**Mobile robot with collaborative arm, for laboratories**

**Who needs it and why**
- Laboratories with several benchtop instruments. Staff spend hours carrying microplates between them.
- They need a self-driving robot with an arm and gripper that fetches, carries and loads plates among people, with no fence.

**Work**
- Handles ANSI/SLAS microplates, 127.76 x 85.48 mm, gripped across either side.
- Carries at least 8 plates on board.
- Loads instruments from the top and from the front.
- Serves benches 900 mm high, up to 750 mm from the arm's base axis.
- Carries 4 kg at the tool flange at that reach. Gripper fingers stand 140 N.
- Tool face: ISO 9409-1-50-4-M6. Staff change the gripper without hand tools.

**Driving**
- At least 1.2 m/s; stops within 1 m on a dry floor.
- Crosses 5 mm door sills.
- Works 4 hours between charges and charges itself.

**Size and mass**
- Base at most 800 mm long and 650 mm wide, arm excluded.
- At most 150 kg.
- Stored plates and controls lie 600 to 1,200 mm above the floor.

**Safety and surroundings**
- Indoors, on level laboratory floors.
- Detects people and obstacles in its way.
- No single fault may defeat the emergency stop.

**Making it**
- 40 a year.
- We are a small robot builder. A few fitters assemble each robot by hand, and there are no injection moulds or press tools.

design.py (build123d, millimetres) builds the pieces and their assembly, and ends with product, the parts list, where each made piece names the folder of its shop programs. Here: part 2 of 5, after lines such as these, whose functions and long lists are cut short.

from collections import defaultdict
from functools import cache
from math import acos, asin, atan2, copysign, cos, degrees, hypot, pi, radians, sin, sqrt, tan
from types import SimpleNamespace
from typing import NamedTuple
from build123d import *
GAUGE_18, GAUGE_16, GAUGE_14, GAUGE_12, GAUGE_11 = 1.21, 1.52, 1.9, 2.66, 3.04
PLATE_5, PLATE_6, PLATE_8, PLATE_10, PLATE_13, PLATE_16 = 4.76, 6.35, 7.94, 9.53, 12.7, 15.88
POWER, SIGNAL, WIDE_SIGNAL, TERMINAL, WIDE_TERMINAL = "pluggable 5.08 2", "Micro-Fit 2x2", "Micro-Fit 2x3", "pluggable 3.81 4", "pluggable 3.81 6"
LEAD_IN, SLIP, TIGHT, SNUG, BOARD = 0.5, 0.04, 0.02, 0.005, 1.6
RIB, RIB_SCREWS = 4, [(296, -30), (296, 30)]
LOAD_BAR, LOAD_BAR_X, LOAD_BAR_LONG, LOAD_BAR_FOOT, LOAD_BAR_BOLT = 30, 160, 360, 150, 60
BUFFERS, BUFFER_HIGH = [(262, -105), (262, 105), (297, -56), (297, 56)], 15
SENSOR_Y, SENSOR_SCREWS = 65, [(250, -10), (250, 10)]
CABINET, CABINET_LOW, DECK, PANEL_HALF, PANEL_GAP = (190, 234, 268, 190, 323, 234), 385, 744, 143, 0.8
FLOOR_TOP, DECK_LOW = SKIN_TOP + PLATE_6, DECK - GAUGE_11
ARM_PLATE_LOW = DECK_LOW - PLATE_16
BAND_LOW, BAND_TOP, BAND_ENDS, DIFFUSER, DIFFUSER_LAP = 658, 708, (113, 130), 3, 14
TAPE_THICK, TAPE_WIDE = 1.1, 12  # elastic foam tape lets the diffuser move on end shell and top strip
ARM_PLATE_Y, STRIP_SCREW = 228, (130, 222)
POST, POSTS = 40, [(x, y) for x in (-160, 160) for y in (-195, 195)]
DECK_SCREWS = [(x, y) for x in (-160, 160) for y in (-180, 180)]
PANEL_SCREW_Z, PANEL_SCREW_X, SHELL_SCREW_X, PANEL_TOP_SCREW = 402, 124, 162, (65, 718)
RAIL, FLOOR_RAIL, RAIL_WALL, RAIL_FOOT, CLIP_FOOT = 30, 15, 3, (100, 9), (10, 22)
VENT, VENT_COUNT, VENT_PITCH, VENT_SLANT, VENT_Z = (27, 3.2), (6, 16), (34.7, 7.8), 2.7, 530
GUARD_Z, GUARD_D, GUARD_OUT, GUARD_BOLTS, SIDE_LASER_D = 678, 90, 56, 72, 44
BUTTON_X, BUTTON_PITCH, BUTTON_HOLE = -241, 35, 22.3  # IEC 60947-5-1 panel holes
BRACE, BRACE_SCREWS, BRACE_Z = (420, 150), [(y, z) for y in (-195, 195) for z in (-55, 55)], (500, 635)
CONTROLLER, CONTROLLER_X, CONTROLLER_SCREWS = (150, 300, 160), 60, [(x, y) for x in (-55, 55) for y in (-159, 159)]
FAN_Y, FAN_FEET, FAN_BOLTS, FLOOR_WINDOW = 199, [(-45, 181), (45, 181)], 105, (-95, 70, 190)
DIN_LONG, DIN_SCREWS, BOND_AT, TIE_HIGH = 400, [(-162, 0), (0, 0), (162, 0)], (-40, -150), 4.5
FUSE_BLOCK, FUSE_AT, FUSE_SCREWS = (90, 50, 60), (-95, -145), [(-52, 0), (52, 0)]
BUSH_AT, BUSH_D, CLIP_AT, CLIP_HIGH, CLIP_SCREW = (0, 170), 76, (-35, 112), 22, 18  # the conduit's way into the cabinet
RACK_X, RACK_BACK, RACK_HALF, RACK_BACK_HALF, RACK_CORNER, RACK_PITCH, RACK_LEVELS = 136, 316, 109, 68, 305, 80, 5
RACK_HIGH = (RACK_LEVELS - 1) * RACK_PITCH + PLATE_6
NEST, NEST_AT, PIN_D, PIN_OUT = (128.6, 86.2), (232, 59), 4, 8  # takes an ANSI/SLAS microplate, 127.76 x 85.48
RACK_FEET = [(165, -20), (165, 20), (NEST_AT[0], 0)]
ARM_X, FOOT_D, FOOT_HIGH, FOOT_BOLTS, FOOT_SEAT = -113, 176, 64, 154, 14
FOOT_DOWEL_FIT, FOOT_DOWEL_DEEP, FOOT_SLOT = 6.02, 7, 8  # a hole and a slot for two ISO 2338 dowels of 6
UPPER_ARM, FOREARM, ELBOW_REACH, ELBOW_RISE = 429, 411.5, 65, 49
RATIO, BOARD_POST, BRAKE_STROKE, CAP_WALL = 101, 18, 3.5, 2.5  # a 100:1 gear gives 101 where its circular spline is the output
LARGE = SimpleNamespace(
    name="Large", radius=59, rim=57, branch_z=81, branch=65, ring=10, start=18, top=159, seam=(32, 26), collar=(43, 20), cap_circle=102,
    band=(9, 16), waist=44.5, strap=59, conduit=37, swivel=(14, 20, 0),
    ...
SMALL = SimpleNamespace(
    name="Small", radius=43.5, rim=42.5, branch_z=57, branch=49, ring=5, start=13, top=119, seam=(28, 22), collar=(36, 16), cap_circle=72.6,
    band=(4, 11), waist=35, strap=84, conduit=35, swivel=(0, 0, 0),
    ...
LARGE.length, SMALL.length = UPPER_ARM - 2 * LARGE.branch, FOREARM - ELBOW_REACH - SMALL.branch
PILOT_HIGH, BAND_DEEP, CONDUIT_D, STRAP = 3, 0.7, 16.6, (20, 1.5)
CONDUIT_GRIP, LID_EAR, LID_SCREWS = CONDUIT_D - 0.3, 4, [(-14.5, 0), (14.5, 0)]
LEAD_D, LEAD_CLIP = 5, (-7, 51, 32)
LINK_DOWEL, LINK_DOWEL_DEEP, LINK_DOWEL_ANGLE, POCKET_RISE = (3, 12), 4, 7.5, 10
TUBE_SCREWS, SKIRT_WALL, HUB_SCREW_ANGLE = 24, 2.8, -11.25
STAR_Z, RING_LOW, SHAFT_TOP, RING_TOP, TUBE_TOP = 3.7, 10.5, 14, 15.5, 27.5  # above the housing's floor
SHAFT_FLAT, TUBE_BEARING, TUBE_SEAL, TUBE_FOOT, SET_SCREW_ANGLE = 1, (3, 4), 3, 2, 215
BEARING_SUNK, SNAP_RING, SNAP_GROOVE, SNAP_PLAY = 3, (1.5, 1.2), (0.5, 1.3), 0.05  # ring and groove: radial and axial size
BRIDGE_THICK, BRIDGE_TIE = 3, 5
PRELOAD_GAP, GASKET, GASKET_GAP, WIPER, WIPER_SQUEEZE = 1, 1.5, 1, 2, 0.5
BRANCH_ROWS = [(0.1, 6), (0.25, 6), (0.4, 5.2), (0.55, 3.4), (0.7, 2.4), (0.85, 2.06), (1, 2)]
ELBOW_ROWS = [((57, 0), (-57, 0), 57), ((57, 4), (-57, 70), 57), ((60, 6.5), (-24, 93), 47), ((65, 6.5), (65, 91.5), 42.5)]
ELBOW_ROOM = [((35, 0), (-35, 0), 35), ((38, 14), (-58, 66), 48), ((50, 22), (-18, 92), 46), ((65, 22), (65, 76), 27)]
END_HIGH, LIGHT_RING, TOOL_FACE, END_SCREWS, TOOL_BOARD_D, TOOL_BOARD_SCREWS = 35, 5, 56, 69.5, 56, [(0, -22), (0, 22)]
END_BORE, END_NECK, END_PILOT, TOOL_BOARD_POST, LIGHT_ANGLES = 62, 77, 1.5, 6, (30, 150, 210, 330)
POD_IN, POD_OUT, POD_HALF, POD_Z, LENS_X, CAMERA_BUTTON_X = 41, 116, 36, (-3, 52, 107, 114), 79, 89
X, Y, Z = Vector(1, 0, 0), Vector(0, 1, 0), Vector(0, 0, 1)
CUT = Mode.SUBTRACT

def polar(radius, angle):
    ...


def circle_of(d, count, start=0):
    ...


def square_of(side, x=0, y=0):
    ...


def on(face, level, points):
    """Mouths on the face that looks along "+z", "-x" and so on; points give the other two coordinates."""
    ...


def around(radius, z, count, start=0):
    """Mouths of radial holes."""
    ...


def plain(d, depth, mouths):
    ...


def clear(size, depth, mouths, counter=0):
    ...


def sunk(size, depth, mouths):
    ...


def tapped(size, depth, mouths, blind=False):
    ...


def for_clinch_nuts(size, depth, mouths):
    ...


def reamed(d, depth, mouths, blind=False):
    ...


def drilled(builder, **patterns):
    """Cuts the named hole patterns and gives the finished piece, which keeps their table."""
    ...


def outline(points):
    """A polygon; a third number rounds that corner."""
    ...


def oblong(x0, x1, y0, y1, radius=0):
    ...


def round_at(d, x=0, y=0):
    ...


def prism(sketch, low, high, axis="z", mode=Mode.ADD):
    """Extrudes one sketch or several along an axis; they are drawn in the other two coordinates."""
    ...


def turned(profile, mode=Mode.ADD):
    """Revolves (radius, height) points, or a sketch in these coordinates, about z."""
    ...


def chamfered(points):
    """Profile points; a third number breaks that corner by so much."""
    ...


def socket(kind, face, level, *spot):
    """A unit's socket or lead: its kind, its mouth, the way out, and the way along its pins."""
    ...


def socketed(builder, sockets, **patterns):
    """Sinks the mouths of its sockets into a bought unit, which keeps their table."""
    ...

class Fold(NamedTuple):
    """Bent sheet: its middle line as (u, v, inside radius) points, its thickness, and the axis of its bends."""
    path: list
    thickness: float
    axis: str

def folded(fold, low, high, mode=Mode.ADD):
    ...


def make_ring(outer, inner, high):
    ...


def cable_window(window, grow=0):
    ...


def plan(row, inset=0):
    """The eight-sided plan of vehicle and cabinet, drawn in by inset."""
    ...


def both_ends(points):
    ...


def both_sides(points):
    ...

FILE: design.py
def make_sonar():
    with BuildPart() as sonar:
        prism(oblong(243, 300, -16, 16), 0, 4)
        prism(oblong(285, 305, -24, 24), 0, 30)
        prism([round_at(16, y, 16) for y in (-13, 13)], 305, 318, "x")
        return socketed(sonar, {"leads": socket("lead", "-x", 285, 0, 22)}, feet=clear(4, 4, on("+z", 4, SENSOR_SCREWS)))


def make_bumper_switch():
    with BuildPart() as switch:
        prism(oblong(243, 280, -16, 16), 0, 4)
        prism(oblong(260, 280, -14, 14), 4, 24)
        prism(round_at(7, 0, BUFFER_HIGH + RIB / 2), 280, 287.5, "x")
        return socketed(switch, {"leads": socket("lead", "-x", 260, 0, 17)}, feet=clear(4, 4, on("+z", 4, SENSOR_SCREWS)))


def make_buffer():
    with BuildPart() as buffer:
        prism(round_at(15), 0, BUFFER_HIGH)
        prism(round_at(4), -6, 0)
        return drilled(buffer, top=tapped(4, 7, on("+z", BUFFER_HIGH, [(0, 0)])))


# ---------------------------------------------------------------- cabinet

PANEL_Y = CABINET[1] - GAUGE_16
RAIL_SCREWS = both_sides(both_ends([(RAIL_FOOT[0], PANEL_Y - RAIL_FOOT[1])]))
CLIP_SCREWS = both_sides(both_ends([(PANEL_TOP_SCREW[0] + x, PANEL_Y - y) for x, y in both_ends([CLIP_FOOT])]))
FOOT_SCREWS = [(ARM_X + x, y) for x, y in circle_of(FOOT_BOLTS, 4, 45)]
FOOT_DOWELS = [(ARM_X + x, y) for x, y in circle_of(FOOT_BOLTS, 2, 90)]
BUTTONS = [(BUTTON_X, k * BUTTON_PITCH) for k in (2, 1, 0, -1, -2)]


def end_fold(inset, thickness, start, radius):
    """The line of a sheet that wraps the cabinet's +x end, from x = start on one side to the other."""
    x1, y1, x2, y2, long, _ = CABINET
    arc = (y2 ** 2 + (long - x2) ** 2) / (2 * (long - x2))
    spots = [Vector(start, -y1), Vector(x1, -y1), Vector(x2, -y2), Vector(x2 + y2 * tan(asin(y2 / arc)), 0), Vector(x2, y2)]
    ways = [(b - a).normalized() for a, b in zip(spots, spots[1:])]
    moved = [p + Z.cross(a + b) / (1 + a.dot(b)) * (inset + thickness / 2) for p, a, b in zip(spots, ways[:1] + ways, ways)]
    half = [(p.X, p.Y, *r) for p, r in zip(moved, ([], [radius], [radius], [arc - 12 - inset - thickness]))]
    return Fold(half + [(x, -y, *r) for x, y, *r in half[-2::-1]], thickness, "z")


SHELL_FOLD = end_fold(0, GAUGE_16, PANEL_HALF + PANEL_GAP, 3)
DIFFUSER_FOLD = end_fold(GAUGE_16 + TAPE_THICK, DIFFUSER, BAND_ENDS[0] - 8, 10)
TAPE_FOLD = end_fold(GAUGE_16, TAPE_THICK, PANEL_HALF + PANEL_GAP + 1, DIFFUSER_FOLD.path[1][2] + DIFFUSER)
LED_FOLD = end_fold(GAUGE_16 + TAPE_THICK + DIFFUSER + 0.05, 2.5, BAND_ENDS[0], 8)


def make_end_shell():
    with BuildPart() as shell:
        folded(SHELL_FOLD, CABINET_LOW, BAND_LOW)
        spot = [(SHELL_SCREW_X, PANEL_SCREW_Z)]
        return drilled(shell, screws=clear(4, GAUGE_16, on("+y", CABINET[1], spot) + on("-y", -CABINET[1], spot)))


def make_shell_ledge():
    """Welded into the shell's nose, it sets the shell's weight on the floor plate."""
    with BuildPart() as ledge:
        prism(outline(end_fold(GAUGE_16 + 0.05, 0, PANEL_HALF, 3).path) & oblong(RIB_SCREWS[0][0] + 6, 400, -70, 70), 0, GAUGE_14)
    return ledge.part


def make_top_strip():
    with BuildPart() as strip:
        folded(SHELL_FOLD, BAND_TOP, DECK_LOW - 0.5)
    return strip.part


def make_strip_tab():
    """Welded into each end of the top strip, and screwed under the arm plate through the side panel's opening."""
    (x, y), start = STRIP_SCREW, PANEL_HALF + PANEL_GAP + 1
    with BuildPart() as tab:
        prism(outline([(x - 8, y - 6.5, 2), (start + 40, y - 6.5, 2), (start + 40, PANEL_Y - 0.05), (start, PANEL_Y - 0.05), (start - 3, y + 7), (x - 8, y + 7, 2)]), -GAUGE_14 / 2, GAUGE_14 / 2)
        return drilled(tab, screw=clear(4, GAUGE_14, on("+z", GAUGE_14 / 2, [STRIP_SCREW])))


def make_diffuser():
    with BuildPart() as diffuser:
        folded(DIFFUSER_FOLD, BAND_LOW - DIFFUSER_LAP, BAND_TOP + DIFFUSER_LAP)
    return diffuser.part


def make_diffuser_tape():
    with BuildPart() as tape:
        folded(TAPE_FOLD, -TAPE_WIDE / 2, TAPE_WIDE / 2)
    return tape.part


def make_led_strip():
    with BuildPart() as strip:
        folded(LED_FOLD, BAND_LOW + 5, BAND_TOP - 5)
        return socketed(strip, {side: socket("lead", "-y" if side > 0 else "+y", side * (LED_FOLD.path[-1][1] - 1.25), BAND_ENDS[0] + 8, GUARD_Z) for side in (-1, 1)})


def make_side_panel():
    """Drawn flat as seen from outside, its outer face on top."""
    near, far = BAND_ENDS
    columns, rows = VENT_COUNT
    with BuildPart() as panel:
        with BuildSketch():
            add(oblong(-PANEL_HALF, PANEL_HALF, CABINET_LOW, DECK_LOW - 0.5))
            add(outline([(-PANEL_HALF, BAND_LOW), (-far, BAND_LOW), (-near, BAND_TOP), (-PANEL_HALF, BAND_TOP)]), mode=CUT)
            add(outline([(PANEL_HALF, BAND_LOW), (near, BAND_LOW), (far, BAND_TOP), (PANEL_HALF, BAND_TOP)]), mode=CUT)
            add(round_at(SIDE_LASER_D + 2, 0, GUARD_Z), mode=CUT)
            steps = [(i - (columns - 1) / 2, k - (rows - 1) / 2) for i in range(columns) for k in range(rows)]
            with Locations([(i * VENT_PITCH[0] + k * VENT_SLANT, VENT_Z + k * VENT_PITCH[1]) for i, k in steps]):
                SlotOverall(*VENT, mode=CUT)
        extrude(amount=GAUGE_16)
        return drilled(panel, screws=clear(4, GAUGE_16, on("+z", GAUGE_16, both_ends([(PANEL_SCREW_X, PANEL_SCREW_Z), PANEL_TOP_SCREW]))),
                       guard=clear(3, GAUGE_16, on("+z", GAUGE_16, [(x, GUARD_Z + y) for x, y in GUARD_SCREWS])))


GUARD_SCREWS = [polar(GUARD_BOLTS / 2, angle) for angle in (130, 230)]


def make_laser_guard():
    """A foot ring with a raised rim, a bridge over the laser's blind sector, and a shield."""
    r = GUARD_D / 2
    with BuildPart() as guard:
        turned([(0, GUARD_OUT - 5), (r - 2, GUARD_OUT - 5), (r - 2, GUARD_OUT, 3), (0, GUARD_OUT)])
        prism(oblong(-r, -12, -r, r) - round_at(50), 0, GUARD_OUT, mode=CUT)
        turned([(SIDE_LASER_D / 2 + 1, 0), (r, 0), (r, 11.5, 3), (r - 4.5, 11.5, 1), (r - 5.5, 10), (SIDE_LASER_D / 2 + 1, 10)])
        prism((round_at(GUARD_D - 10) - round_at(GUARD_D - 22)) & oblong(-12, 24, 0, r), 10, GUARD_OUT - 5)
        return drilled(guard, screws=clear(3, 10, on("+z", 10, GUARD_SCREWS), 3))


def make_side_laser():
    """Its plug is pulled when the side panel comes off."""
    with BuildPart() as laser:
        prism(round_at(GUARD_D - 8), -6, 0)
        prism(oblong(-25, 25, -25, 25, 4), -36, -6)
        turned([(0, 0), (SIDE_LASER_D / 2, 0), (SIDE_LASER_D / 2, 22), (SIDE_LASER_D / 2 - 3, 48, 3), (0, 48)])
        return socketed(laser, {"link": socket("M8 4", "-y", -25, 0, -28)}, flange=tapped(3, 6, on("+z", 0, GUARD_SCREWS)))


def make_floor_plate():
    top = ("+z", PLATE_6)
    with BuildPart() as plate:
        prism(plan(CABINET, 3), 0, PLATE_6)
        prism(cable_window(FLOOR_WINDOW), 0, PLATE_6, mode=CUT)
        return drilled(plate, posts=sunk(8, PLATE_6, on("-z", 0, POSTS)),
                       bars=clear(8, PLATE_6, on(*top, both_sides(both_ends([(LOAD_BAR_X, LOAD_BAR_BOLT)])))),
                       small=tapped(4, PLATE_6, on(*top, RAIL_SCREWS + FAN_FEET + [(FUSE_AT[0] + u, FUSE_AT[1] + v) for u, v in FUSE_SCREWS])),
                       skins=clear(3, PLATE_6, on(*top, both_ends(RIB_SCREWS))),
                       controller=tapped(5, PLATE_6, on(*top, [(CONTROLLER_X + u, v) for u, v in CONTROLLER_SCREWS])))


def post_section():
    """40 x 40 profile with four slots of 8."""
    h = POST / 2
    side = [(h, -h + 2), (h, -4), (h - 4, -4), (h - 4, -8), (h - 9.5, -7), (h - 12.5, -4), (h - 12.5, 4), (h - 9.5, 7), (h - 4, 8), (h - 4, 4), (h, 4), (h, h - 2)]
    return [(x * c - y * s, x * s + y * c) for c, s in ((1, 0), (0, 1), (-1, 0), (0, -1)) for x, y in side]


def make_post():
    length = ARM_PLATE_LOW - FLOOR_TOP
    with BuildPart() as post:
        prism(outline(post_section()), 0, length)
        return drilled(post, ends=tapped(8, 22, on("+z", length, [(0, 0)]) + on("-z", 0, [(0, 0)]), True))


def make_brace():
    long, high = BRACE
    with BuildPart() as brace:
        prism(oblong(-long / 2, long / 2, -high / 2, high / 2, 5), 0, GAUGE_11)
        return drilled(brace, screws=clear(6, GAUGE_11, on("+z", GAUGE_11, BRACE_SCREWS)), nuts=for_clinch_nuts(4, GAUGE_11, on("-z", 0, DIN_SCREWS)))


def make_din_rail():
    """EN 60715 top-hat rail, 35 x 7.5."""
    half = [(12.5, 1), (12.5, 7.5), (17.5, 7.5), (17.5, 6.5), (13.5, 6.5), (13.5, 0)]
    with BuildPart() as rail:
        prism(outline(half + [(-y, z) for y, z in half[::-1]]), -DIN_LONG / 2, DIN_LONG / 2, "x")
        return drilled(rail, screws=clear(4, 1, on("+z", 1, DIN_SCREWS)))


def make_rail_device(wide, high, deep, terminals):
    """Its terminals stand in a column on its front, from the top down."""
    with BuildPart() as device:
        prism(outline([(-high / 2, 3), (high / 2, 3), (high / 2, deep, 4), (-high / 2, deep, 4)]), -wide / 2, wide / 2, "x")
        prism([oblong(-17.5, 17.5, 6.5, 7.5), oblong(-17, 17, 0, 6.5)], -wide / 2, wide / 2, "x", CUT)
        return socketed(device, {name: socket(kind, "+z", deep, 0, (high - 6) * (0.5 - (k + 0.5) / len(terminals))) for k, (name, kind) in enumerate(terminals.items())})


def make_fuse_block():
    """It stands on the floor plate, just inside the left panel."""
    long, wide, high = FUSE_BLOCK
    with BuildPart() as block:
        prism(oblong(-long / 2, long / 2, -wide / 2, wide / 2, 4), 0, high)
        prism(oblong(-long / 2 - 13, long / 2 + 13, -10, 10, 4), 0, 4)
        row = {"supply": ("XT90", -28), "arm": ("XT90", 2), "service": (POWER, 30)}
        return socketed(block, {name: socket(kind, "+z", high, x, 0) for name, (kind, x) in row.items()}, feet=clear(4, 4, on("+z", 4, FUSE_SCREWS)))


def make_controller():
    long, wide, high = CONTROLLER
    with BuildPart() as controller:
        prism(oblong(-long / 2, long / 2, -wide / 2, wide / 2, 4), 0, high)
        prism(oblong(-long / 2, long / 2, -wide / 2 - 17, wide / 2 + 17, 4), 0, 4)
        row = {"drives": ("ferrule", -75), "arm": ("Mini-Fit 2x3", -15), "camera": ("SMA", 12), "supply": (POWER, 40), "stop": (TERMINAL, 80), "network": ("RJ45", 118), "case": ("screw", -130)}
        return socketed(controller, {name: socket(kind, "-x", -long / 2, y, high - 45) for name, (kind, y) in row.items()}, feet=clear(5, 4, on("+z", 4, CONTROLLER_SCREWS)))


FAN_FOLD = Fold([(172, GAUGE_14 / 2), (FAN_Y - GAUGE_14 / 2, GAUGE_14 / 2, 2), (FAN_Y - GAUGE_14 / 2, VENT_Z - FLOOR_TOP + 64)], GAUGE_14, "x")


def make_fan_bracket():
    with BuildPart() as bracket:
        folded(FAN_FOLD, -66, 66)
        grille = [(round(sqrt(57 ** 2 - z ** 2)), VENT_Z - FLOOR_TOP + z) for z in range(-50, 51, 10)]
        prism([oblong(-half, half, z - 3.5, z + 3.5, 3) for half, z in grille], FAN_Y - 5, FAN_Y, "y", CUT)
        return drilled(bracket, feet=clear(4, GAUGE_14, on("+z", GAUGE_14, FAN_FEET)), fan=clear(4, GAUGE_14, on("-y", FAN_Y - GAUGE_14, square_of(FAN_BOLTS, 0, VENT_Z - FLOOR_TOP))))


def make_fan():
    with BuildPart() as fan:
        prism(oblong(-60, 60, -60, 60, 5) - round_at(114), 0, 25)
        prism(round_at(42), 0, 24)
        prism([oblong(-58, 58, -2, 2), oblong(-2, 2, -58, 58)], 0, 3)
        prism([outline([polar(19, a), polar(55, a + 10), polar(55, a + 40), polar(19, a + 35)]) for a in range(0, 360, 60)], 12, 14)
        return socketed(fan, {"leads": socket("lead", "-y", -60, -40, 12)}, corners=tapped(4, 10, on("-z", 0, square_of(FAN_BOLTS))))

def angle_rail(length, wide, foot):
    """Angle with its corner on the x axis, its foot along +y and its upright along +z."""
    prism(outline([(0, 0), (wide, 0), (wide, RAIL_WALL), (RAIL_WALL, RAIL_WALL), (RAIL_WALL, RAIL), (0, RAIL)]), -length / 2, length / 2, "x")
    return clear(4, RAIL_WALL, on("+z", RAIL_WALL, both_ends([foot])))


def make_floor_rail():
    z = PANEL_SCREW_Z - FLOOR_TOP
    with BuildPart() as rail:
        feet = angle_rail(2 * SHELL_SCREW_X + 20, FLOOR_RAIL, RAIL_FOOT)
        return drilled(rail, feet=feet, nuts=for_clinch_nuts(4, RAIL_WALL, on("+y", RAIL_WALL, both_ends([(PANEL_SCREW_X, z), (SHELL_SCREW_X, z)]))))


def make_panel_angle():
    with BuildPart() as angle:
        feet = angle_rail(2 * CLIP_FOOT[0] + 16, RAIL, CLIP_FOOT)
        return drilled(angle, feet=feet, nuts=for_clinch_nuts(4, RAIL_WALL, on("+y", RAIL_WALL, [(0, ARM_PLATE_LOW - PANEL_TOP_SCREW[1])])))


def make_arm_plate():
    top = ("+z", PLATE_16)
    with BuildPart() as plate:
        prism(outline([(-215, -190, 10), (-178, -ARM_PLATE_Y, 10), (184, -ARM_PLATE_Y, 10), (184, ARM_PLATE_Y, 10), (-178, ARM_PLATE_Y, 10), (-215, 190, 10)]), 0, PLATE_16)
        prism([round_at(60, ARM_X), oblong(BUSH_AT[0] - BUSH_D / 2, BUSH_AT[0] + BUSH_D / 2, BUSH_AT[1] - BUSH_D / 2, 260, 30), oblong(10, 125, 25, 120, 20), oblong(10, 125, -165, -25, 20)], 0, PLATE_16, mode=CUT)
        return drilled(plate, posts=sunk(8, PLATE_16, on(*top, POSTS)), foot=tapped(10, PLATE_16, on(*top, FOOT_SCREWS)), dowels=reamed(6, PLATE_16, on(*top, FOOT_DOWELS)),
                       small=tapped(4, PLATE_16, on(*top, DECK_SCREWS + RACK_FEET[:2] + CLIP_SCREWS + both_sides(both_ends([STRIP_SCREW])) + [(CLIP_AT[0], CLIP_AT[1] - CLIP_SCREW), BOND_AT])),
                       bridge=tapped(3, 8, on("-z", 0, [(ARM_X + x, -y) for x, y in bridge_screws(LARGE)]), True))


def make_deck():
    top = ("+z", GAUGE_11)
    with BuildPart() as deck:
        prism(plan(CABINET, -2), 0, GAUGE_11)
        fillet(deck.edges().filter_by(Axis.Z), 12)
        prism([round_at(60, ARM_X), round_at(BUSH_D, *BUSH_AT), *[round_at(BUTTON_HOLE, *p) for p in BUTTONS]], 0, GAUGE_11, mode=CUT)
        return drilled(deck, screws=sunk(4, GAUGE_11, on(*top, DECK_SCREWS)), foot=clear(10, GAUGE_11, on(*top, FOOT_SCREWS)), dowels=clear(6, GAUGE_11, on(*top, FOOT_DOWELS)),
                       rack=clear(4, GAUGE_11, on(*top, RACK_FEET[:2])), nuts=for_clinch_nuts(4, GAUGE_11, on("-z", 0, RACK_FEET[2:])))


def make_button_plate():
    with BuildPart() as plate:
        prism(oblong(-19, 19, -98, 98, 3), 0, 1)
        prism([round_at(BUTTON_HOLE, 0, y) for _, y in BUTTONS], 0, 1, mode=CUT)
    return plate.part


def make_landmark():
    """The plate that the wrist camera finds the rack by."""
    with BuildPart() as plate:
        prism(oblong(-20, 20, -38, 38, 2), 0, GAUGE_16)
    return plate.part


KEY_EYE, KEY_RING = (5, 28), (18, 1.2)


def make_button(kind, blocks=("contacts",)):
    head = {"push": [(14.5, 0), (14.5, 2), (11.5, 3), (11, 3.6), (0, 4)],
            "stop": [(11, 7), (13, 7), (13, 8), (9, 9), (9, 12), (14, 13), (15.5, 22, 2), (0, 24)],
            "key": [(14.5, 0), (14.5, 7, 2), (8, 8), (8, 11), (0, 11)]}[kind]
    with BuildPart() as button:
        turned([(0, -42), (10, -42), (10, -16), (11, -16), (11, 0), *head])
        if kind == "key":
            prism(outline([(-4, 11), (4, 11), (4, 15), (10, 18, 3), (10, 33, 6), (-10, 33, 6), (-10, 18, 3), (-4, 15)]) - round_at(KEY_EYE[0], 0, KEY_EYE[1]), -1.5, 1.5, "x")
        return socketed(button, {name: socket("screw", "-z", -42, 0, 10 * k - 5 * (len(blocks) - 1)) for k, name in enumerate(blocks)})


def make_key_ring():
    with BuildPart() as ring:
        Torus(KEY_RING[0] / 2, KEY_RING[1] / 2)
    return ring.part


def make_tie_mount():
    with BuildPart() as mount:
        prism(oblong(-9.5, 9.5, -9.5, 9.5, 2), 0, 1.5)
        prism(oblong(-4.5, 4.5, -3, 3), 1.5, TIE_HIGH)
        prism(oblong(-2.2, 2.2, -3, 3), 1.5, 3.2, mode=CUT)
    return mount.part


def make_conduit_bush():
    """A trumpet in the deck; the conduit slides through it from a loop that hangs in the cabinet."""
    r, bore = BUSH_D / 2 - 0.3, CONDUIT_D / 2 + 5
    with BuildPart() as bush:
        turned([(bore + 2, -34), (bore + 5, -34), (bore + 4, -20), (r, -GAUGE_11), (r, 0), (r + 8, 0), (r + 8, 2, 1), (bore, 2, 30), (bore, -30)])
    return bush.part


def make_conduit_clip():
    with BuildPart() as clip:
        prism(outline([(-12, 0), (CLIP_SCREW + 6, 0), (CLIP_SCREW + 6, 5), (12, 5), (12, CLIP_HIGH + 12, 10), (-12, CLIP_HIGH + 12, 10)]) - round_at(CONDUIT_D, 0, CLIP_HIGH), -10, 10, "x")
        return drilled(clip, foot=clear(4, 5, on("+z", 5, [(0, CLIP_SCREW)])))


# ---------------------------------------------------------------- rack

RACK_FRONT = RACK_X + PLATE_6
RACK_SCREW_Y = {"front": RACK_HALF - 11, "back": RACK_BACK_HALF - 30}
NEST_PINS = both_sides([(NEST_AT[0] + x, NEST_AT[1] + s * (NEST[1] + PIN_D) / 2) for x in (-34, 34) for s in (-1, 1)] + [(NEST_AT[0] + s * (NEST[0] + PIN_D) / 2, NEST_AT[1] - 10) for s in (-1, 1)])
PIN_SHANK = PIN_D + 0.024  # ISO 286 s6 in H7
PIN_PROFILE = [(0, -5), (PIN_D / 2 - 0.1, -5), (PIN_D / 2 - 0.1, -4.3), (PIN_SHANK / 2, -4.3), (PIN_SHANK / 2, PIN_OUT - 2), (0.8, PIN_OUT), (0, PIN_OUT)]


def wall_screws(wall):
    return both_ends([(RACK_SCREW_Y[wall], PLATE_6 / 2 + k * RACK_PITCH) for k in range(RACK_LEVELS)])


def make_rack_front_wall():
    with BuildPart() as wall:
        prism(oblong(-RACK_HALF, RACK_HALF, 0, RACK_HIGH, 1), 0, PLATE_6)
        spare = both_ends([(y, RACK_PITCH * (k + 0.5)) for y in (57, 86) for k in range(RACK_LEVELS - 1)])
        return drilled(wall, screws=clear(3, PLATE_6, on("+z", PLATE_6, wall_screws("front"))), sensors=plain(3, PLATE_6, on("+z", PLATE_6, spare)))


def make_rack_back_wall():
    with BuildPart() as wall:
        prism(oblong(-RACK_BACK_HALF, RACK_BACK_HALF, 0, RACK_HIGH, 1), 0, PLATE_6)
        return drilled(wall, screws=clear(3, PLATE_6, on("+z", PLATE_6, wall_screws("back"))))


def make_rack_plate(foot=False):
    top = ("+z", PLATE_6)
    with BuildPart() as plate:
        half = [(RACK_FRONT, RACK_HALF), (RACK_CORNER, RACK_HALF, 8), (RACK_BACK, RACK_BACK_HALF)]
        prism(outline(half + [(x, -y, *r) for x, y, *r in half[::-1]]), 0, PLATE_6)
        edges = on("-x", RACK_FRONT, both_ends([(RACK_SCREW_Y["front"], PLATE_6 / 2)])) + on("+x", RACK_BACK, both_ends([(RACK_SCREW_Y["back"], PLATE_6 / 2)]))
        return drilled(plate, pins=reamed(PIN_D, PLATE_6, on(*top, NEST_PINS)), edges=tapped(3, 9, edges, True), feet=sunk(4, PLATE_6, on(*top, RACK_FEET * foot)))


def make_rack_cleat():
    with BuildPart() as cleat:
        prism(oblong(0, 58, -18, 18, 2), 0, GAUGE_11)
    return cleat.part


def make_pin():
    with BuildPart() as pin:
        turned(PIN_PROFILE)
    return pin.part


# ---------------------------------------------------------------- arm: links

def link_circle(s):
    return circle_of(s.link_circle, 8, 22.5)


def case_circle(s):
    return circle_of(s.case_circle, 12, 15)


def output_circle(s):
    return circle_of(s.output_circle, 16)


def link_taps(s, mouths):
    return tapped(s.screw, s.link_screw - s.web + 1.2, mouths, True)


def dowel_spot(s, hand=1):
    """One dowel clocks link, flange and hub; hand is -1 on a link that is turned over onto its flange."""
    return polar((s.hub + s.output) / 4, hand * LINK_DOWEL_ANGLE)


def link_dowel(face, level, spot):
    return reamed(LINK_DOWEL[0], LINK_DOWEL_DEEP, on(face, level, [spot]), True)


def branch_holes(s, x, z):
    """Pilot bore, screw circle and dowel hole on a face that looks along +x."""
    prism(round_at(s.pilot, 0, z), x - PILOT_HIGH - 1, x + 1, "x", CUT)
    add(Solid.make_cone(s.pilot / 2, s.pilot / 2 + 2 * LEAD_IN, 2 * LEAD_IN, Plane((x - LEAD_IN, 0, z), z_dir=X)), mode=CUT)
    up, aside = dowel_spot(s, -1)
    return {"link": link_taps(s, on("+x", x, [(u, z + v) for u, v in link_circle(s)])), "link_dowel": link_dowel("+x", x, (aside, z + up))}


FOOT_SKIN = [(0, 0), (FOOT_D / 2, 0), (FOOT_D / 2, 5), (LARGE.rim + 0.5, FOOT_HIGH), (0, FOOT_HIGH)]
FOOT_ROOM = [(0, 0), (70, 0), (69, 20, 8), (53, FOOT_HIGH - 15, 5), (38, FOOT_HIGH - 14, 3), (37, FOOT_HIGH), (0, FOOT_HIGH)]
FOOT_SCALLOP, FOOT_SCALLOPS = 30, circle_of(FOOT_BOLTS - 6, 4, 45)
FOOT_HOLE_AT, FOOT_SLOT_AT = [(x - ARM_X, y) for x, y in FOOT_DOWELS]


def foot_scallops(stock=0):
    """The drafted recesses for the four bolts, with stock on their seats."""
    cones = [Solid.make_cone(FOOT_SCALLOP / 2, FOOT_SCALLOP / 2 + 1.2, FOOT_HIGH - FOOT_SEAT, Plane((*p, FOOT_SEAT + stock))) for p in FOOT_SCALLOPS]
    return [cone.fillet(2.5, cone.edges().sort_by(Axis.Z)[:1]) if stock else cone for cone in cones]


def foot_room():
    with BuildPart() as room:
        turned(FOOT_ROOM)
        prism([round_at(FOOT_SCALLOP + 13, *p) for p in FOOT_SCALLOPS], 0, FOOT_HIGH, mode=CUT)
    return room.part


def make_foot():
    """One dowel locates it in a round hole; the other clocks it in a slot that points at that hole."""
    with BuildPart() as foot:
        turned(FOOT_SKIN)
        add(foot_room(), mode=CUT)
        turned(pilot_bore(LARGE.pilot, FOOT_HIGH, -PILOT_HIGH - 1), CUT)
        add(foot_scallops(), mode=CUT)
        with BuildSketch(), Locations(FOOT_SLOT_AT):
            SlotOverall(FOOT_SLOT, FOOT_DOWEL_FIT, rotation=90)
        extrude(amount=FOOT_DOWEL_DEEP, mode=CUT)
        return drilled(foot, bolts=clear(10, FOOT_SEAT, on("+z", FOOT_SEAT, circle_of(FOOT_BOLTS, 4, 45))), dowel=reamed(FOOT_DOWEL_FIT, FOOT_DOWEL_DEEP, on("-z", 0, [FOOT_HOLE_AT]), True),
                       link=link_taps(LARGE, on("+z", FOOT_HIGH, link_circle(LARGE))), link_dowel=link_dowel("+z", FOOT_HIGH, dowel_spot(LARGE)))


def pilot_bore(d, z, depth):
    lead = copysign(LEAD_IN, depth)
    return [(0, z - lead), (d / 2 + 2 * LEAD_IN, z - lead), (d / 2, z + lead), (d / 2, z + depth), (0, z + depth)]


def slant(s, seam):
    """A plane across the barrel that rises toward the branch."""
    rise, angle = seam
    return Plane((0, 0, s.branch_z + rise), x_dir=(cos(radians(angle)), 0, sin(radians(angle))), z_dir=(-sin(radians(angle)), 0, cos(radians(angle))))


def branch_section(s, share, fullness):
    if fullness == 2:
        spots = circle_of(2 * s.rim, 32, 270)
    else:
        spots = [(u * s.rim / (size := (abs(u) ** fullness + abs(v) ** fullness) ** (1 / fullness)), v * s.rim / size) for u, v in circle_of(2, 32, 270)]
    tuck = 1 - 0.4 * max(0.25 - share, 0)
    return Wire([Edge.make_spline([Vector(share * s.branch, u * tuck, s.branch_z + v * tuck) for u, v in spots], periodic=True, parameters=list(range(33)))])


def housing_skin(s, stock=0):
    """Barrel and branch, with stock on the barrel's two ends."""
    with BuildPart() as skin:
        turned([(0, s.start - stock), (s.rim, s.start - stock), *[(s.rim, s.start)] * bool(stock), (s.radius, s.branch_z - 20, 400), (s.radius, s.top), (0, s.top)])
        add(Solid.make_loft([branch_section(s, *row) for row in BRANCH_ROWS]))
        split(bisect_by=slant(s, s.seam).offset(stock), keep=Keep.BOTTOM)
    return skin.part


def housing_bores(s):
    """(diameter, height of its floor) from the output end: reducer, stator, its end turns, rotor bearing, shaft."""
    stator_top, bearing_top = s.shield_top + 1 + s.stator[2], s.floor - 2
    return [(s.reducer, s.shield_top), (s.stator[0], stator_top - s.end_turn), (s.stator[0] - 2, stator_top + 1), (s.bearing[1] + 2 * SNUG, bearing_top), (s.bearing[1] - 3, s.floor)]


def wire_pocket(s):
    """Diameter, floor and height of the cored pocket in the branch, which opens into the cap's room."""
    return s.pilot - 4 - 2 * POCKET_RISE, s.branch - 14, s.branch_z + POCKET_RISE


def lead_hole(s):
    return 0, -s.lead


def solenoid_screws(s):
    return [(x, s.star + 7) for x in (-8, 8)]


def make_housing(s):
    floor, bores = ("+z", s.floor), housing_bores(s)
    (pocket, pocket_floor, pocket_z), thick = wire_pocket(s), s.floor - bores[2][1]
    with BuildPart() as housing:
        add(housing_skin(s))
        prism(round_at(2 * (s.radius - s.wall)), s.floor, s.top, mode=CUT)
        prism(round_at(pocket, 0, pocket_z), pocket_floor, s.branch + 1, "x", CUT)
        prism(round_at(pocket, 0, pocket_z) & oblong(-s.rim, s.rim, s.floor + 2, s.top), 0, pocket_floor, "x", CUT)
        for d, z in bores:
            prism(round_at(d), s.start, z, mode=CUT)
        for k, mouth in ((0, s.start), (1, bores[0][1]), (3, bores[2][1])):
            turned(pilot_bore(bores[k][0], mouth, 2), CUT)
        return drilled(housing, **branch_holes(s, s.branch, s.branch_z),
                       case=tapped(s.screw, s.case_screw - s.shield_top + reducer_low(s) + 1.1, on("-z", s.shield_top, case_circle(s)), True),
                       board=tapped(3, thick, on(*floor, circle_of(s.board_circle, 3)), s.board_circle > s.stator[0]), cap=tapped(3, 7, on(*floor, circle_of(s.cap_circle, 3, 60)), True),
                       solenoid=tapped(2, 3.7, on(*floor, solenoid_screws(s)), True), leads=plain(s.lead_hole, s.floor - bores[1][1], on(*floor, [lead_hole(s)])))


def make_collar(s):
    """The pale ring between housing and cap; its lip centres the cap."""
    with BuildPart() as collar:
        prism(round_at(2 * (s.radius - CAP_WALL - 0.15)), s.branch_z - 5, s.top)
        split(bisect_by=slant(s, s.collar).offset(2), keep=Keep.BOTTOM)
        add(Solid.make_cylinder(s.radius, s.top).split(slant(s, s.collar), Keep.BOTTOM))
        split(bisect_by=slant(s, s.seam).offset(GASKET_GAP), keep=Keep.TOP)
        prism(round_at(2 * (s.radius - CAP_WALL - 1.2)), 0, s.top, mode=CUT)
    return collar.part


def make_cap_gasket(s):
    """Foam on the housing's slanted rim; the cap's posts leave it two thirds of its thickness."""
    def oval(radius):
        spots = [(x / cos(radians(s.seam[1])), y) for x, y in circle_of(2 * radius, 24)]
        return Face(Wire([Edge.make_three_point_arc(spots[k - 2], spots[k - 1], spots[k]) for k in range(1, 24, 2)]))
    with BuildPart() as gasket:
        prism(oval(s.radius - 0.2) - oval(s.radius - 3.5), 0, GASKET)
    return gasket.part


def make_cap(s):
    r, top, posts = s.radius, s.top, circle_of(s.cap_circle, 3, 60)
    with BuildPart() as cap:
        turned([(0, top - 4), (r - CAP_WALL, top - 4, 4), (r - CAP_WALL, s.branch_z), (r, s.branch_z), (r, top - 6, 6), (r - 6, top, 5), (r - 12, top, 3), (r - 14, top - 1.5), (0, top - 1.5)])
        prism([round_at(12, *p) for p in posts], top - 10, top - 3.5)
        split(bisect_by=slant(s, s.collar), keep=Keep.TOP)
        prism([outline([(s.cap_circle / 2 - 3.8, -3.8, 3.7), (r + 1, -3.8), (r + 1, 3.8), (s.cap_circle / 2 - 3.8, 3.8, 3.7)]).rotate(Axis.Z, a) for a in (60, 180, 300)], top - 5, top, mode=CUT)
        return drilled(cap, screws=clear(3, 5, on("+z", top - 5, posts)))


def elbow_body(rows):
    """A smooth bend from the first circle to the last, drawn toward the two sections between them."""
    halves = [Face.make_bezier_surface([[(p[0], side * y, p[1]) for p, y in ((inner, 0), (inner, 2 * half), (outer, 2 * half), (outer, 0))] for inner, outer, half in rows],
                                       [[1, 1 / 3, 1 / 3, 1]] * len(rows)) for side in (-1, 1)]
    ends = [Face(Wire([half.edges().sort_by(axis)[k] for half in halves])) for axis, k in ((Axis.Z, 0), (Axis.X, -1))]
    return Solid(Shell(halves + ends)).fix()


def make_elbow():
    with BuildPart() as elbow:
        add(elbow_body(ELBOW_ROWS))
        add(elbow_body(ELBOW_ROOM), mode=CUT)
        turned(pilot_bore(LARGE.pilot, 0, PILOT_HIGH + 1), CUT)
        return drilled(elbow, **branch_holes(SMALL, ELBOW_REACH, ELBOW_RISE),
                       joint=link_taps(LARGE, on("-z", 0, link_circle(LARGE))), joint_dowel=link_dowel("-z", 0, dowel_spot(LARGE, -1)))


def tube_arc(s):
    """Half the length of a tube's waist, and the radius of its curve."""
    half, sag = s.length / 2 - s.band[1] - 2, s.rim - s.waist
    return half, (half ** 2 + sag ** 2) / (2 * sag)


def tube_radius(s, z):
    """Outside radius at z from the tube's middle."""
    return s.waist + tube_arc(s)[1] - sqrt(tube_arc(s)[1] ** 2 - z ** 2)


def tube_bore(s):
    """The bore of one end, from the mouth inward."""
    end, seat = s.length / 2, s.spigot / 2
    return [(seat + LEAD_IN, end), (seat, end - LEAD_IN), (seat, end - s.skirt - 1), (s.waist - 4, end - 90)]


def make_arm_tube(s):
    """Waisted tube about its middle, with a groove for the screw band at each end."""
    end, half, groove = s.length / 2, tube_arc(s)[0], s.rim - BAND_DEEP
    low, high = end - s.band[1], end - s.band[0]
    points = [(s.rim, half), (s.rim, low), (groove, low), (groove, high), (s.rim, high), (s.rim, end), *tube_bore(s)]
    with BuildPart() as tube:
        with BuildSketch(Plane.XZ):
            with BuildLine():
                Polyline(*points, *[(r, -z) for r, z in points[::-1]])
                ThreePointArc((s.rim, -half), (s.waist, 0), (s.rim, half))
            make_face()
        revolve(axis=Axis.Z)
        wall = groove - s.spigot / 2 + 0.5
        return drilled(tube, near=sunk(3, wall, around(groove, -(low + high) / 2, TUBE_SCREWS)), far=sunk(3, wall, around(groove, (low + high) / 2, TUBE_SCREWS)))


def spigot_profile(s):
    pilot, outer, bore = (s.pilot - SLIP) / 2, (s.spigot - SLIP) / 2, s.pilot / 2 - 3
    return chamfered([(bore, -PILOT_HIGH), (pilot, -PILOT_HIGH, LEAD_IN), (pilot, 0), (outer, 0), (outer, s.skirt, LEAD_IN), (outer - SKIRT_WALL, s.skirt), (outer - SKIRT_WALL, s.spigot_high),
                      (bore + 4, s.spigot_high), (bore + 4, 5), (bore, 3)])


def make_spigot(s):
    with BuildPart() as spigot:
        turned(spigot_profile(s))
        return drilled(spigot, link=clear(s.screw, s.spigot_high, on("+z", s.spigot_high, link_circle(s))), tube=tapped(3, (s.spigot - s.pilot) / 2, around(s.spigot / 2, sum(s.band) / 2, TUBE_SCREWS)),
                       dowel=reamed(LINK_DOWEL[0] + TIGHT, LINK_DOWEL[1] - LINK_DOWEL_DEEP + 1, on("-z", 0, [dowel_spot(s)]), True))


def holder_seat(s):
    return round(tube_radius(s, s.strap))


def holder_eye(s):
    return Pos(holder_seat(s) + s.conduit, 0, 0) * Rot(*s.swivel)


def strap_loop(s, grow):
    """The room inside the strap, which runs round the tube and over the holder's bridge."""
    crest, sections = holder_seat(s) + 8 + 1.2 * grow, []
    for z in (-STRAP[0] / 2, STRAP[0] / 2):
        r = tube_radius(s, s.strap + z) + grow
        x, y = polar(r, degrees(acos(r / crest)))
        sections.append(Wire([Edge.make_three_point_arc((x, y, z), (-r, 0, z), (x, -y, z)), Edge.make_line((x, -y, z), (crest, 0, z)), Edge.make_line((crest, 0, z), (x, y, z))]))
    return Solid.make_loft(sections, ruled=True)


def make_strap(s):
    with BuildPart() as strap:
        add(strap_loop(s, STRAP[1]))
        r, half = holder_seat(s), STRAP[0] / 2
        for angle in (-degrees(47 / r), degrees(47 / r)):  # ladder buckles
            prism([oblong(r - 1, r + 5, y - 1.5, y + 1.5, 1).rotate(Axis.Z, angle) for y in (-8, 0, 8)], -half, half)
            for z in (-half, half - 2.5):
                prism(oblong(r - 1, r + 5.5, -10, 10, 1).rotate(Axis.Z, angle), z, z + 2.5)
        add(strap_loop(s, 0), mode=CUT)
    return strap.part


def make_conduit_holder(s):
    """Saddle that the strap is threaded through, and the cradle that the lid clamps the conduit in."""
    seat, half = holder_seat(s), STRAP[0] / 2
    eye = holder_eye(s)
    with BuildPart() as holder:
        prism(outline([(seat - 12, -28), (seat - 1, -30, 3), (seat + 15, -15, 4), (seat + 15, 15, 4), (seat - 1, 30, 3), (seat - 12, 28)]), -half - 3, half + 3)
        add(strap_loop(s, STRAP[1] + 0.3), mode=CUT)
        add(strap_loop(s, 0) & Solid.make_box(30, 18, 30, Plane((seat - 15, -9, -15))))
        prism([oblong(seat - 4, seat + 15, side * 19 - 2, side * 19 + 2) for side in (-1, 1)], -half, half, mode=CUT)
        prism(round_at(20), seat + 15, eye.position.X - 6, "x")
        for sketch, reach, mode in ((oblong(-13, -9, -14, 14, 1.5), 17, Mode.ADD), *clamp_half(-1, 10)):
            extrude(sketch.moved(eye), amount=reach, both=True, mode=mode)
        turned([(0, -half - 4), *[(tube_radius(s, s.strap + z), z) for z in (-half - 4, half + 4)], (0, half + 4)], CUT)
        return drilled(holder, inserts=plain(4, 7.5, [(point(eye, 0, *p), way(eye, -X)) for p in LID_SCREWS]))


def clamp_half(side, ear):
    """Half a ring with its two ears, and its bore, as (sketch, half length, mode)."""
    reach = LID_SCREWS[1][0] + 4.5
    return [(round_at(CONDUIT_D + 7) & oblong(0, side * reach, -reach, reach), STRAP[0] / 2, Mode.ADD), (oblong(0, side * ear, -reach, reach), 5, Mode.ADD), (round_at(CONDUIT_GRIP), 20, CUT)]


def make_holder_lid():
    with BuildPart() as lid:
        for sketch, reach, mode in clamp_half(1, LID_EAR):
            prism(sketch, -reach, reach, mode=mode)
        return drilled(lid, screws=clear(3, LID_EAR, on("+x", LID_EAR, LID_SCREWS)))


def make_conduit_end():
    """The cone in which the conduit ends at the last holder."""
    with BuildPart() as end:
        turned([(6, 0), (CONDUIT_D / 2 + 0.6, 0), (CONDUIT_D / 2 + 0.6, 5), (LEAD_D / 2 + 2, 17), (LEAD_D / 2 + 0.8, 17), (6, 5)])
    return end.part


def make_lead_clip():
    """Glued behind the last joint; a cable tie through its bridge holds the gripper's lead."""
    x, y, z = LEAD_CLIP
    top = y - LEAD_D / 2
    with BuildPart() as clip:
        prism(oblong(x - 8, x + 8, top - 12, top - 3.5, 1), z - 8, z + 8)
        prism(oblong(x - 3, x + 3, top - 4, top), z - 5, z + 5)
        prism(oblong(x - 3, x + 3, top - 3.5, top - 1.6), z - 2.2, z + 2.2, mode=CUT)
        add(housing_skin(SMALL), mode=CUT)
    return clip.part


# ---------------------------------------------------------------- arm: inside the joints

def hub_screw_mouths(s, radius):
    return around(radius, s.ring + 3.6, s.hub_screws, HUB_SCREW_ANGLE)


def flange_profile(s):
    bore, pilot, seal, top = s.pilot / 2 - 3, (s.pilot - SLIP) / 2, s.rim - WIPER, s.start - 0.5
    return chamfered([(bore, -PILOT_HIGH), (pilot, -PILOT_HIGH, LEAD_IN), (pilot, 0), (s.rim, 0, LEAD_IN), (s.rim, s.ring, LEAD_IN), (seal, s.ring), (seal, top, 0.3),
                      (s.hub / 2, top, LEAD_IN), (s.hub / 2, s.web), (bore, s.web, LEAD_IN)])


def make_flange(s):
    """The socket that stays on the link. The joint comes out of it whole, after the radial screws under the seal ring."""
    with BuildPart() as flange:
        turned(flange_profile(s))
        return drilled(flange, link=sunk(s.screw, s.web, on("+z", s.web, link_circle(s))), dowel=reamed(LINK_DOWEL[0] + TIGHT, s.web, on("+z", s.web, [dowel_spot(s)])),
                       hub=[hole._replace(sink=hole.sink + 2 * WIPER) for hole in sunk(3, s.rim - s.hub / 2 + 0.2, hub_screw_mouths(s, s.rim))])  # the countersinks notch the rim


def hub_profile(s):
    r, seat, tube, top = (s.hub - SLIP) / 2, s.output / 2 + TIGHT, s.tube[0] / 2 - TIGHT, s.start - 0.5
    bore = s.tube[0] / 2 - s.tube[1]
    return chamfered([(bore, 0, 1.2), (bore + 5, 0, LEAD_IN), (bore + 5, s.web), (r, s.web, LEAD_IN), (r, top, 0.3), (seat, top, LEAD_IN), (seat, s.output_z),
                      (tube, s.output_z, 0.3), (tube, TUBE_FOOT), (bore, TUBE_FOOT)])


def make_output_hub(s):
    """Screwed to the circular spline; the wire tube is pressed into its boss, down to a shoulder."""
    with BuildPart() as hub:
        turned(hub_profile(s))
        return drilled(hub, output=sunk(s.screw, s.output_z - s.web, on("-z", s.web, output_circle(s))), dowel=reamed(LINK_DOWEL[0] + TIGHT, 5, on("-z", s.web, [dowel_spot(s)]), True),
                       flange=tapped(3, (s.hub - s.output) / 2 + 1.2, hub_screw_mouths(s, s.hub / 2), True))


def make_seal_ring(s):
    """Stretched over the flange's screws; its thin slanted lip folds back on the housing's face."""
    inner, outer, gap = s.rim - WIPER, s.rim - 0.2, s.start - s.ring
    root, tip = gap - 2.2, gap + WIPER_SQUEEZE
    with BuildPart() as ring:
        turned([(inner, 0), (outer, 0), (outer, root), (inner + 0.4, root), (outer, tip), (outer - 0.3, tip), (inner, root)])
    return ring.part


def make_bearing_ring(shaft, seat, wide, outer):
    far, race = (seat if outer else shaft) / 2, shaft / 2 + 0.15 * (seat - shaft) + 0.05 * outer
    with BuildPart() as ring:
        turned([(far, 0), (far, wide), (race, wide), (race, wide / 2 + 0.8), (race + 0.8, wide / 2), (race, wide / 2 - 0.8), (race, 0)])
    return ring.part


def tube_bearing(s):
    return s.tube[0], s.tube[0] + 2 * TUBE_BEARING[0], TUBE_BEARING[1]


def make_lip_seal(shaft, seat, wide):
    with BuildPart() as seal:
        turned([(shaft / 2 + 0.3, 0), (seat / 2 + 0.1, 0), (seat / 2 + 0.1, wide), (shaft / 2 + 0.5, wide), (shaft / 2 - 0.3, 1)])
    return seal.part


def make_wave_washer(inner, outer, gap):
    """Three waves, drawn free, in a gap that is 0.4 lower."""
    edge = lambda r: Edge.make_spline([Vector(*polar(r, a), gap / 2 * (1 + cos(radians(3 * a))) - 0.2) for a in range(0, 360, 15)], periodic=True, parameters=list(range(25)))
    with BuildPart() as washer:
        add(Solid.extrude(Face.make_surface_from_curves(edge(inner / 2), edge(outer / 2)), Z * 0.4))
    return washer.part


def make_brake_spring(s):
    """Disc spring, drawn free about the middle of its gap. Its cone is 1.75 thicknesses high, so 0.15 more or less gap changes its force by under 3 %."""
    outer, inner, thick, free = s.disc
    low = (s.disc_gap - free) / 2
    with BuildPart() as spring:
        turned([(outer / 2, low), (outer / 2, low + thick), (inner / 2, low + free), (inner / 2, low + free - thick)])
    return spring.part


def make_snap_ring(inner):
    wide, thick = SNAP_RING
    with BuildPart() as ring:
        prism(round_at(inner + 2 * wide) - round_at(inner) - oblong(-2.5, 2.5, 0, inner), 0, thick)
    return ring.part


def wire_tube_profile(s):
    r, bore, top = s.tube[0] / 2, s.tube[0] / 2 - s.tube[1], s.floor + TUBE_TOP - TUBE_FOOT
    return chamfered([(bore, 0), (r, 0, 0.3), (r, top, 0.3), (bore, top)])


def make_wire_tube(s):
    """Ground outside: it runs in a seal and a ball bearing at the two ends of the rotor shaft."""
    with BuildPart() as tube:
        turned(wire_tube_profile(s))
    return tube.part


def wave_span(s):
    """Heights of the wave generator."""
    return s.output_z + 1.5, s.output_z + 1.5 + s.wave[2]


def reducer_low(s):
    """Height of the face that the reducer's case screws bear on."""
    return s.start + s.screw + 0.5


def roller_track(s, play):
    """The crossed rollers' track, from below."""
    r, z = s.output / 2 + play, reducer_low(s) + 8
    return [(r, z - 3), (r + 3, z), (r, z + 3), (r, s.reducer_top - 3 + play)]


def make_circular_spline(s):
    """The reducer's output: circular spline and inner ring of the crossed-roller bearing."""
    teeth, top = s.wave[0] / 2 + 0.9, wave_span(s)[1]
    with BuildPart() as ring:
        turned([(teeth, s.output_z), (s.output / 2, s.output_z), *roller_track(s, 0), (teeth + 2, s.reducer_top - 3), (teeth + 2, top), (teeth, top)])
        return drilled(ring, output=tapped(s.screw, 13, on("-z", s.output_z, output_circle(s))))


def make_flexspline(s):
    """The reducer's case: hat-shaped flexspline and outer ring of the crossed-roller bearing."""
    r, bore, low, top = (s.reducer - SLIP) / 2, s.wave[0] / 2 + 0.05, reducer_low(s), s.reducer_top
    with BuildPart() as hat:
        turned(chamfered([(r, low, LEAD_IN), (s.output / 2 + 0.05, low), *roller_track(s, 0.05), (bore + 0.8, top - 1), (bore + 0.8, s.output_z + 1), (bore, s.output_z + 1), (bore, top), (r, top, LEAD_IN)]))
        return drilled(hat, case=clear(s.screw, top - low, on("-z", low, case_circle(s))))


def make_wave_generator(s):
    return make_ring(*s.wave)


def lower_bearing(s):
    """Heights of the bearing that locates the rotor: each of its rings lies between a shoulder and a snap ring, and so takes the wave generator's thrust both ways."""
    return s.shield_top - BEARING_SUNK - s.bearing[2], s.shield_top - BEARING_SUNK


def seal_top(s):
    """Height at which the bearing's journal steps down to the lip seal's track."""
    return lower_bearing(s)[0] - BEARING_SUNK


def shield_groove(s):
    """Groove of the outer ring's snap ring: its diameter and its two flanks."""
    top = lower_bearing(s)[1] + SNAP_RING[1] + SNAP_PLAY
    return s.bearing[1] + 2 * SNAP_GROOVE[0], top - SNAP_GROOVE[1], top


def journal_groove(s):
    """Groove of the inner ring's snap ring: its diameter and its two flanks."""
    low = lower_bearing(s)[0] - SNAP_RING[1] - SNAP_PLAY
    return s.bearing[0] - 2 * SNAP_GROOVE[0], low, low + SNAP_GROOVE[1]


def shield_profile(s):
    seat, bearing_z, seal_z = s.bearing[1], lower_bearing(s)[0], seal_top(s) - s.seal[1]
    r, boss = (s.reducer - s.shield_play) / 2, seat / 2 + 3
    return chamfered([(s.neck / 2 + 1, seal_z - 1.2), (boss, seal_z - 1.2, LEAD_IN), (boss, s.reducer_top), (r, s.reducer_top), (r, s.shield_top, LEAD_IN), (seat / 2, s.shield_top, 0.3),
                      (seat / 2, bearing_z), (s.seal[0] / 2, bearing_z, 0.3), (s.seal[0] / 2, seal_z - 0.2), (s.neck / 2 + 1, seal_z - 0.2)])


def make_shield(s):
    groove, low, high = shield_groove(s)
    with BuildPart() as shield:
        turned(shield_profile(s))
        prism(round_at(groove), low, high, mode=CUT)
        return drilled(shield, case=clear(s.screw, s.shield_top - s.reducer_top, on("+z", s.shield_top, case_circle(s))))


def rotor_span(s):
    return s.shield_top + 1 + s.end_turn, s.shield_top + 1 + s.stator[2] - s.end_turn


def upper_bearing(s):
    return s.floor - 2 - PRELOAD_GAP - s.bearing[2]


def circlip_z(s):
    return s.floor + STAR_Z + GAUGE_12 + GAUGE_18 + s.disc_gap


def shaft_seats(s):
    """The ground seats as (diameter, from, to): wave generator, lip seal, two bearings, brake and code ring."""
    journal, lower, brake = s.bearing[0] + 0.01, seal_top(s), s.floor + STAR_Z - GAUGE_18
    return [(s.wave[1] + 2 * TIGHT, *wave_span(s)), (s.neck, wave_span(s)[1], lower), (journal, lower, lower_bearing(s)[1]), (journal, upper_bearing(s), brake), (s.neck, brake, s.floor + SHAFT_TOP)]

def shaft_profile(s, stock=0):
    """The rotor lies against a collar between the bearings; the two ends are bored for the wire tube's seal and bearing."""
    (wave, low, wave_top), (neck, _, lower), (journal, _, abutment), (_, upper, brake), (*_, top) = [(d / 2 + stock, a, b) for d, a, b in shaft_seats(s)]
    bore, rotor_z, middle, shoulder = s.shaft_bore / 2, rotor_span(s)[0], (s.bearing[0] + 2 - SLIP) / 2, top - TUBE_BEARING[1]
    seal, seat = s.tube_seal / 2, (tube_bearing(s)[1] - SNUG) / 2
    return chamfered([(seal, low, 0.3), (wave, low, 0.3), (wave, wave_top), (neck, wave_top, 0.2), (neck, lower), (journal, lower, 0.3), (journal, abutment), (middle, abutment),
                      (middle, rotor_z - 2), (middle + 1.5, rotor_z - 2), (middle + 1.5, rotor_z), (middle, rotor_z), (middle, upper, 0.3), (journal, upper), (journal, brake, 0.2),
                      (neck, brake), (neck, top, 0.3), (seat, top, 0.3), (seat, shoulder), (seat - 1, shoulder), (seat - 1, shoulder - 1), (bore, shoulder - 1), (bore, low + TUBE_SEAL), (seal, low + TUBE_SEAL)])


def circlip_groove(s):
    """DIN 471 groove: its diameter and its two flanks."""
    return s.circlip[0], circlip_z(s) - 0.1, circlip_z(s) + s.circlip[1]


def make_rotor_shaft(s):
    flat = s.neck / 2 - SHAFT_FLAT
    with BuildPart() as shaft:
        turned(shaft_profile(s))
        for groove, low, high in (circlip_groove(s), journal_groove(s)):
            prism(round_at(2 * s.neck) - round_at(groove), low, high, mode=CUT)
        prism([oblong(-s.neck, s.neck, flat, s.neck).rotate(Axis.Z, a) for a in (0, 180)], *shaft_seats(s)[-1][1:], mode=CUT)
    return shaft.part


def make_stator(s):
    outer, inner, high = (s.stator[0] - SLIP) / 2, s.stator[1] / 2, s.stator[2]
    with BuildPart() as stator:
        turned([(inner + 1, 0, 1.5), (outer - 2, 0, 1.5), (outer - 2, high, 1.5), (inner + 1, high, 1.5)])
        turned([(inner, s.end_turn), (outer, s.end_turn), (outer, high - s.end_turn), (inner, high - s.end_turn)])
        return socketed(stator, {"leads": socket("lead", "+z", high, *lead_hole(s))})


def make_brake_star(s):
    """Four teeth; the solenoid's pin drops between them. It turns on the shaft between two sprung friction washers, which slip and so stop a running rotor."""
    with BuildPart() as star:
        prism(round_at(2 * s.star - 8), 0, GAUGE_12)
        prism([oblong(0, s.star, -3, 3, 1).rotate(Axis.Z, 45 + 90 * k) for k in range(4)], 0, GAUGE_12)
        prism(round_at(s.neck + 0.3), 0, GAUGE_12, mode=CUT)
    return star.part


def make_friction_washer(s):
    """Keyed to the shaft's flats. At a friction of 0.2 the large pair slips at 2.2 Nm and the small at 0.65 Nm, which is 220 and 66 Nm at the joint."""
    flat = s.neck / 2 - SHAFT_FLAT + 0.1
    with BuildPart() as washer:
        prism(round_at(2 * s.star - 8) - (round_at(s.neck + 0.2) & oblong(-s.neck, s.neck, -flat, flat)), 0, GAUGE_18)
    return washer.part


def make_circlip(s):
    groove, thick = s.circlip
    with BuildPart() as clip:
        prism(round_at(groove + 6) - round_at(groove) - oblong(-1.5, 1.5, 0, groove), 0, thick)
    return clip.part


def make_solenoid():
    """Its pin points along -y; a spring inside pushes it out when the coil is off."""
    with BuildPart() as solenoid:
        prism(oblong(-5.5, 5.5, 0, 16), 0, 10)
        prism(oblong(-10.3, 10.3, 0, 6, 1), 0, 2)
        prism(round_at(4.1, 0, 5), 0, 3, "y", CUT)
        prism(round_at(6.1, 0, 5), 3, 11 + BRAKE_STROKE, "y", CUT)
        return socketed(solenoid, {"leads": socket("lead", "-x", -5.5, 13, 7)}, feet=clear(2, 2, on("+z", 2, [(-8, 3), (8, 3)])))


def make_brake_pin():
    with BuildPart() as pin:
        prism(round_at(4, 0, 5), -3, 3 + BRAKE_STROKE, "y")
        prism(round_at(6, 0, 5), 3 + BRAKE_STROKE, 11 + BRAKE_STROKE, "y")
    return pin.part


def make_motor_code_ring(s):
    """Magnet ring on a steel cup that seats on the shaft's end; its track is the face z = 0."""
    bore, lip, high = s.neck / 2 + 0.01, tube_bearing(s)[1] / 2 - 0.7, RING_TOP - RING_LOW
    with BuildPart() as ring:
        turned(chamfered([(lip, 0), (s.code_ring / 2, 0), (s.code_ring / 2, high), (bore, high, 0.3), (bore, RING_TOP - SHAFT_TOP), (lip, RING_TOP - SHAFT_TOP)]))
        return drilled(ring, set_screw=tapped(2, (s.code_ring - s.neck) / 2 + 0.1, around(s.code_ring / 2, high - 2, 1)))


def make_output_code_ring(s):
    """Magnet ring on a steel hub that seats on the wire tube's end and leads the wires over a round lip; its track is the face z = 0."""
    r, lip, seat = s.tube[0] / 2, s.tube[0] / 2 - s.tube[1], TUBE_TOP - BOARD_POST - BOARD - 2.5
    with BuildPart() as ring:
        turned([(r + 0.3, 0), (s.code_ring / 2, 0), (s.code_ring / 2, 2), (r + 3, 2), (r + 3, seat + 1.5), (lip, seat + 1.5, 1.4), (lip, seat), (r + SNUG, seat), (r + SNUG, 0.3)])
        return drilled(ring, set_screw=tapped(2, 3.1, around(r + 3, seat - 1.8, 1)))


def read_head_at(s):
    return -(s.code_ring / 2 - 2.5), 0


def make_read_head():
    with BuildPart() as head:
        prism(oblong(-2.5, 2.5, -3, 3), 0, 2)
    return head.part


def make_drive_board(s):
    with BuildPart() as board:
        prism(round_at(s.board) - round_at(s.tube[0] + 2), 0, BOARD)
        return drilled(board, screws=plain(3.2, BOARD, on("+z", BOARD, circle_of(s.board_circle, 3))))


def bridge_screws(s):
    return circle_of(s.board_circle, 3)[:2]


def make_cable_bridge(s):
    """It spans the wire tube's end. The bus is laid in from the side and tied to the finger, on the joint's axis."""
    slot, finger = s.bundle / 2 + 0.1, polar(s.bundle / 2 + 1.8, 60)
    with BuildPart() as bridge:
        prism([round_at(s.bundle + 9), *[oblong(0, s.board_circle / 2 + 3.5, -3.5, 3.5, 3).rotate(Axis.Z, a) for a in (0, 120)]], 0, BRIDGE_THICK)
        prism(round_at(4, *finger), BRIDGE_THICK, BRIDGE_TIE + 2)
        prism(round_at(5.5, *finger), BRIDGE_TIE + 2, BRIDGE_TIE + 3)
        prism((round_at(2 * slot) + oblong(0, 10, -slot, slot)).rotate(Axis.Z, 240), 0, BRIDGE_TIE + 3, mode=CUT)
        return drilled(bridge, screws=clear(3, BRIDGE_THICK, on("+z", BRIDGE_THICK, bridge_screws(s))))


def make_cable_bush(s):
    """Pushed into the hub round the bus, it grips it and keeps it off the wire tube."""
    grip, seat = s.bundle / 2 - 0.1, s.tube[0] / 2 - s.tube[1] + 0.15
    with BuildPart() as bush:
        turned([(grip, -2), (seat + 2.5, -2), (seat + 2.5, 0), (seat, 0), (seat, 6), (seat - 1, 7), (grip + 1.5, 7), (grip, 3)])
    return bush.part


# ---------------------------------------------------------------- wrist end and camera; the camera lies toward +x

END_TOP, END_DOWEL = END_HIGH + LIGHT_RING, (-END_SCREWS / 2, 0)
END_PROFILE = chamfered([(SMALL.pilot / 2, 0, LEAD_IN), (SMALL.radius, 0, 1), (SMALL.radius, END_HIGH, LEAD_IN), (END_NECK / 2, END_HIGH), (END_NECK / 2, END_TOP, 0.3),
                         (END_BORE / 2, END_TOP, 0.3), (END_BORE / 2, 12), (SMALL.pilot / 2, 10)])
CAMERA_FEET, CAMERA_WIRE, CAMERA_SCREWS, FLAT_ROOM = [(-9, 24), (9, 24)], (0, 15), [(-10, 75), (10, 75)], 0.3


def camera_flat(room):
    return oblong(POD_IN - room, 50, -30, 30)


def make_end_housing():
    """Its neck carries the tool flange inside the light ring; the light comes through four holes."""
    with BuildPart() as housing:
        turned(END_PROFILE)
        prism(camera_flat(0), 0, END_HIGH, mode=CUT)
        return drilled(housing, joint=link_taps(SMALL, on("-z", 0, link_circle(SMALL))), flange=tapped(3, 8.5, on("+z", END_TOP, circle_of(END_SCREWS, 4, 45)), True),
                       joint_dowel=link_dowel("-z", 0, dowel_spot(SMALL, -1)), link_dowel=link_dowel("+z", END_TOP, END_DOWEL),
                       light=plain(3, 8, [mouth for a in LIGHT_ANGLES for mouth in around(END_NECK / 2, END_HIGH + 2, 1, a)]),
                       camera=tapped(4, 13, on("+x", POD_IN, CAMERA_FEET)), wire=plain(10, 13, on("+x", POD_IN, [CAMERA_WIRE])), button=tapped(8, 14, around(SMALL.radius, 18, 1, 270)),
                       port=tapped(8, 14, around(SMALL.radius, 18, 1, 90)))
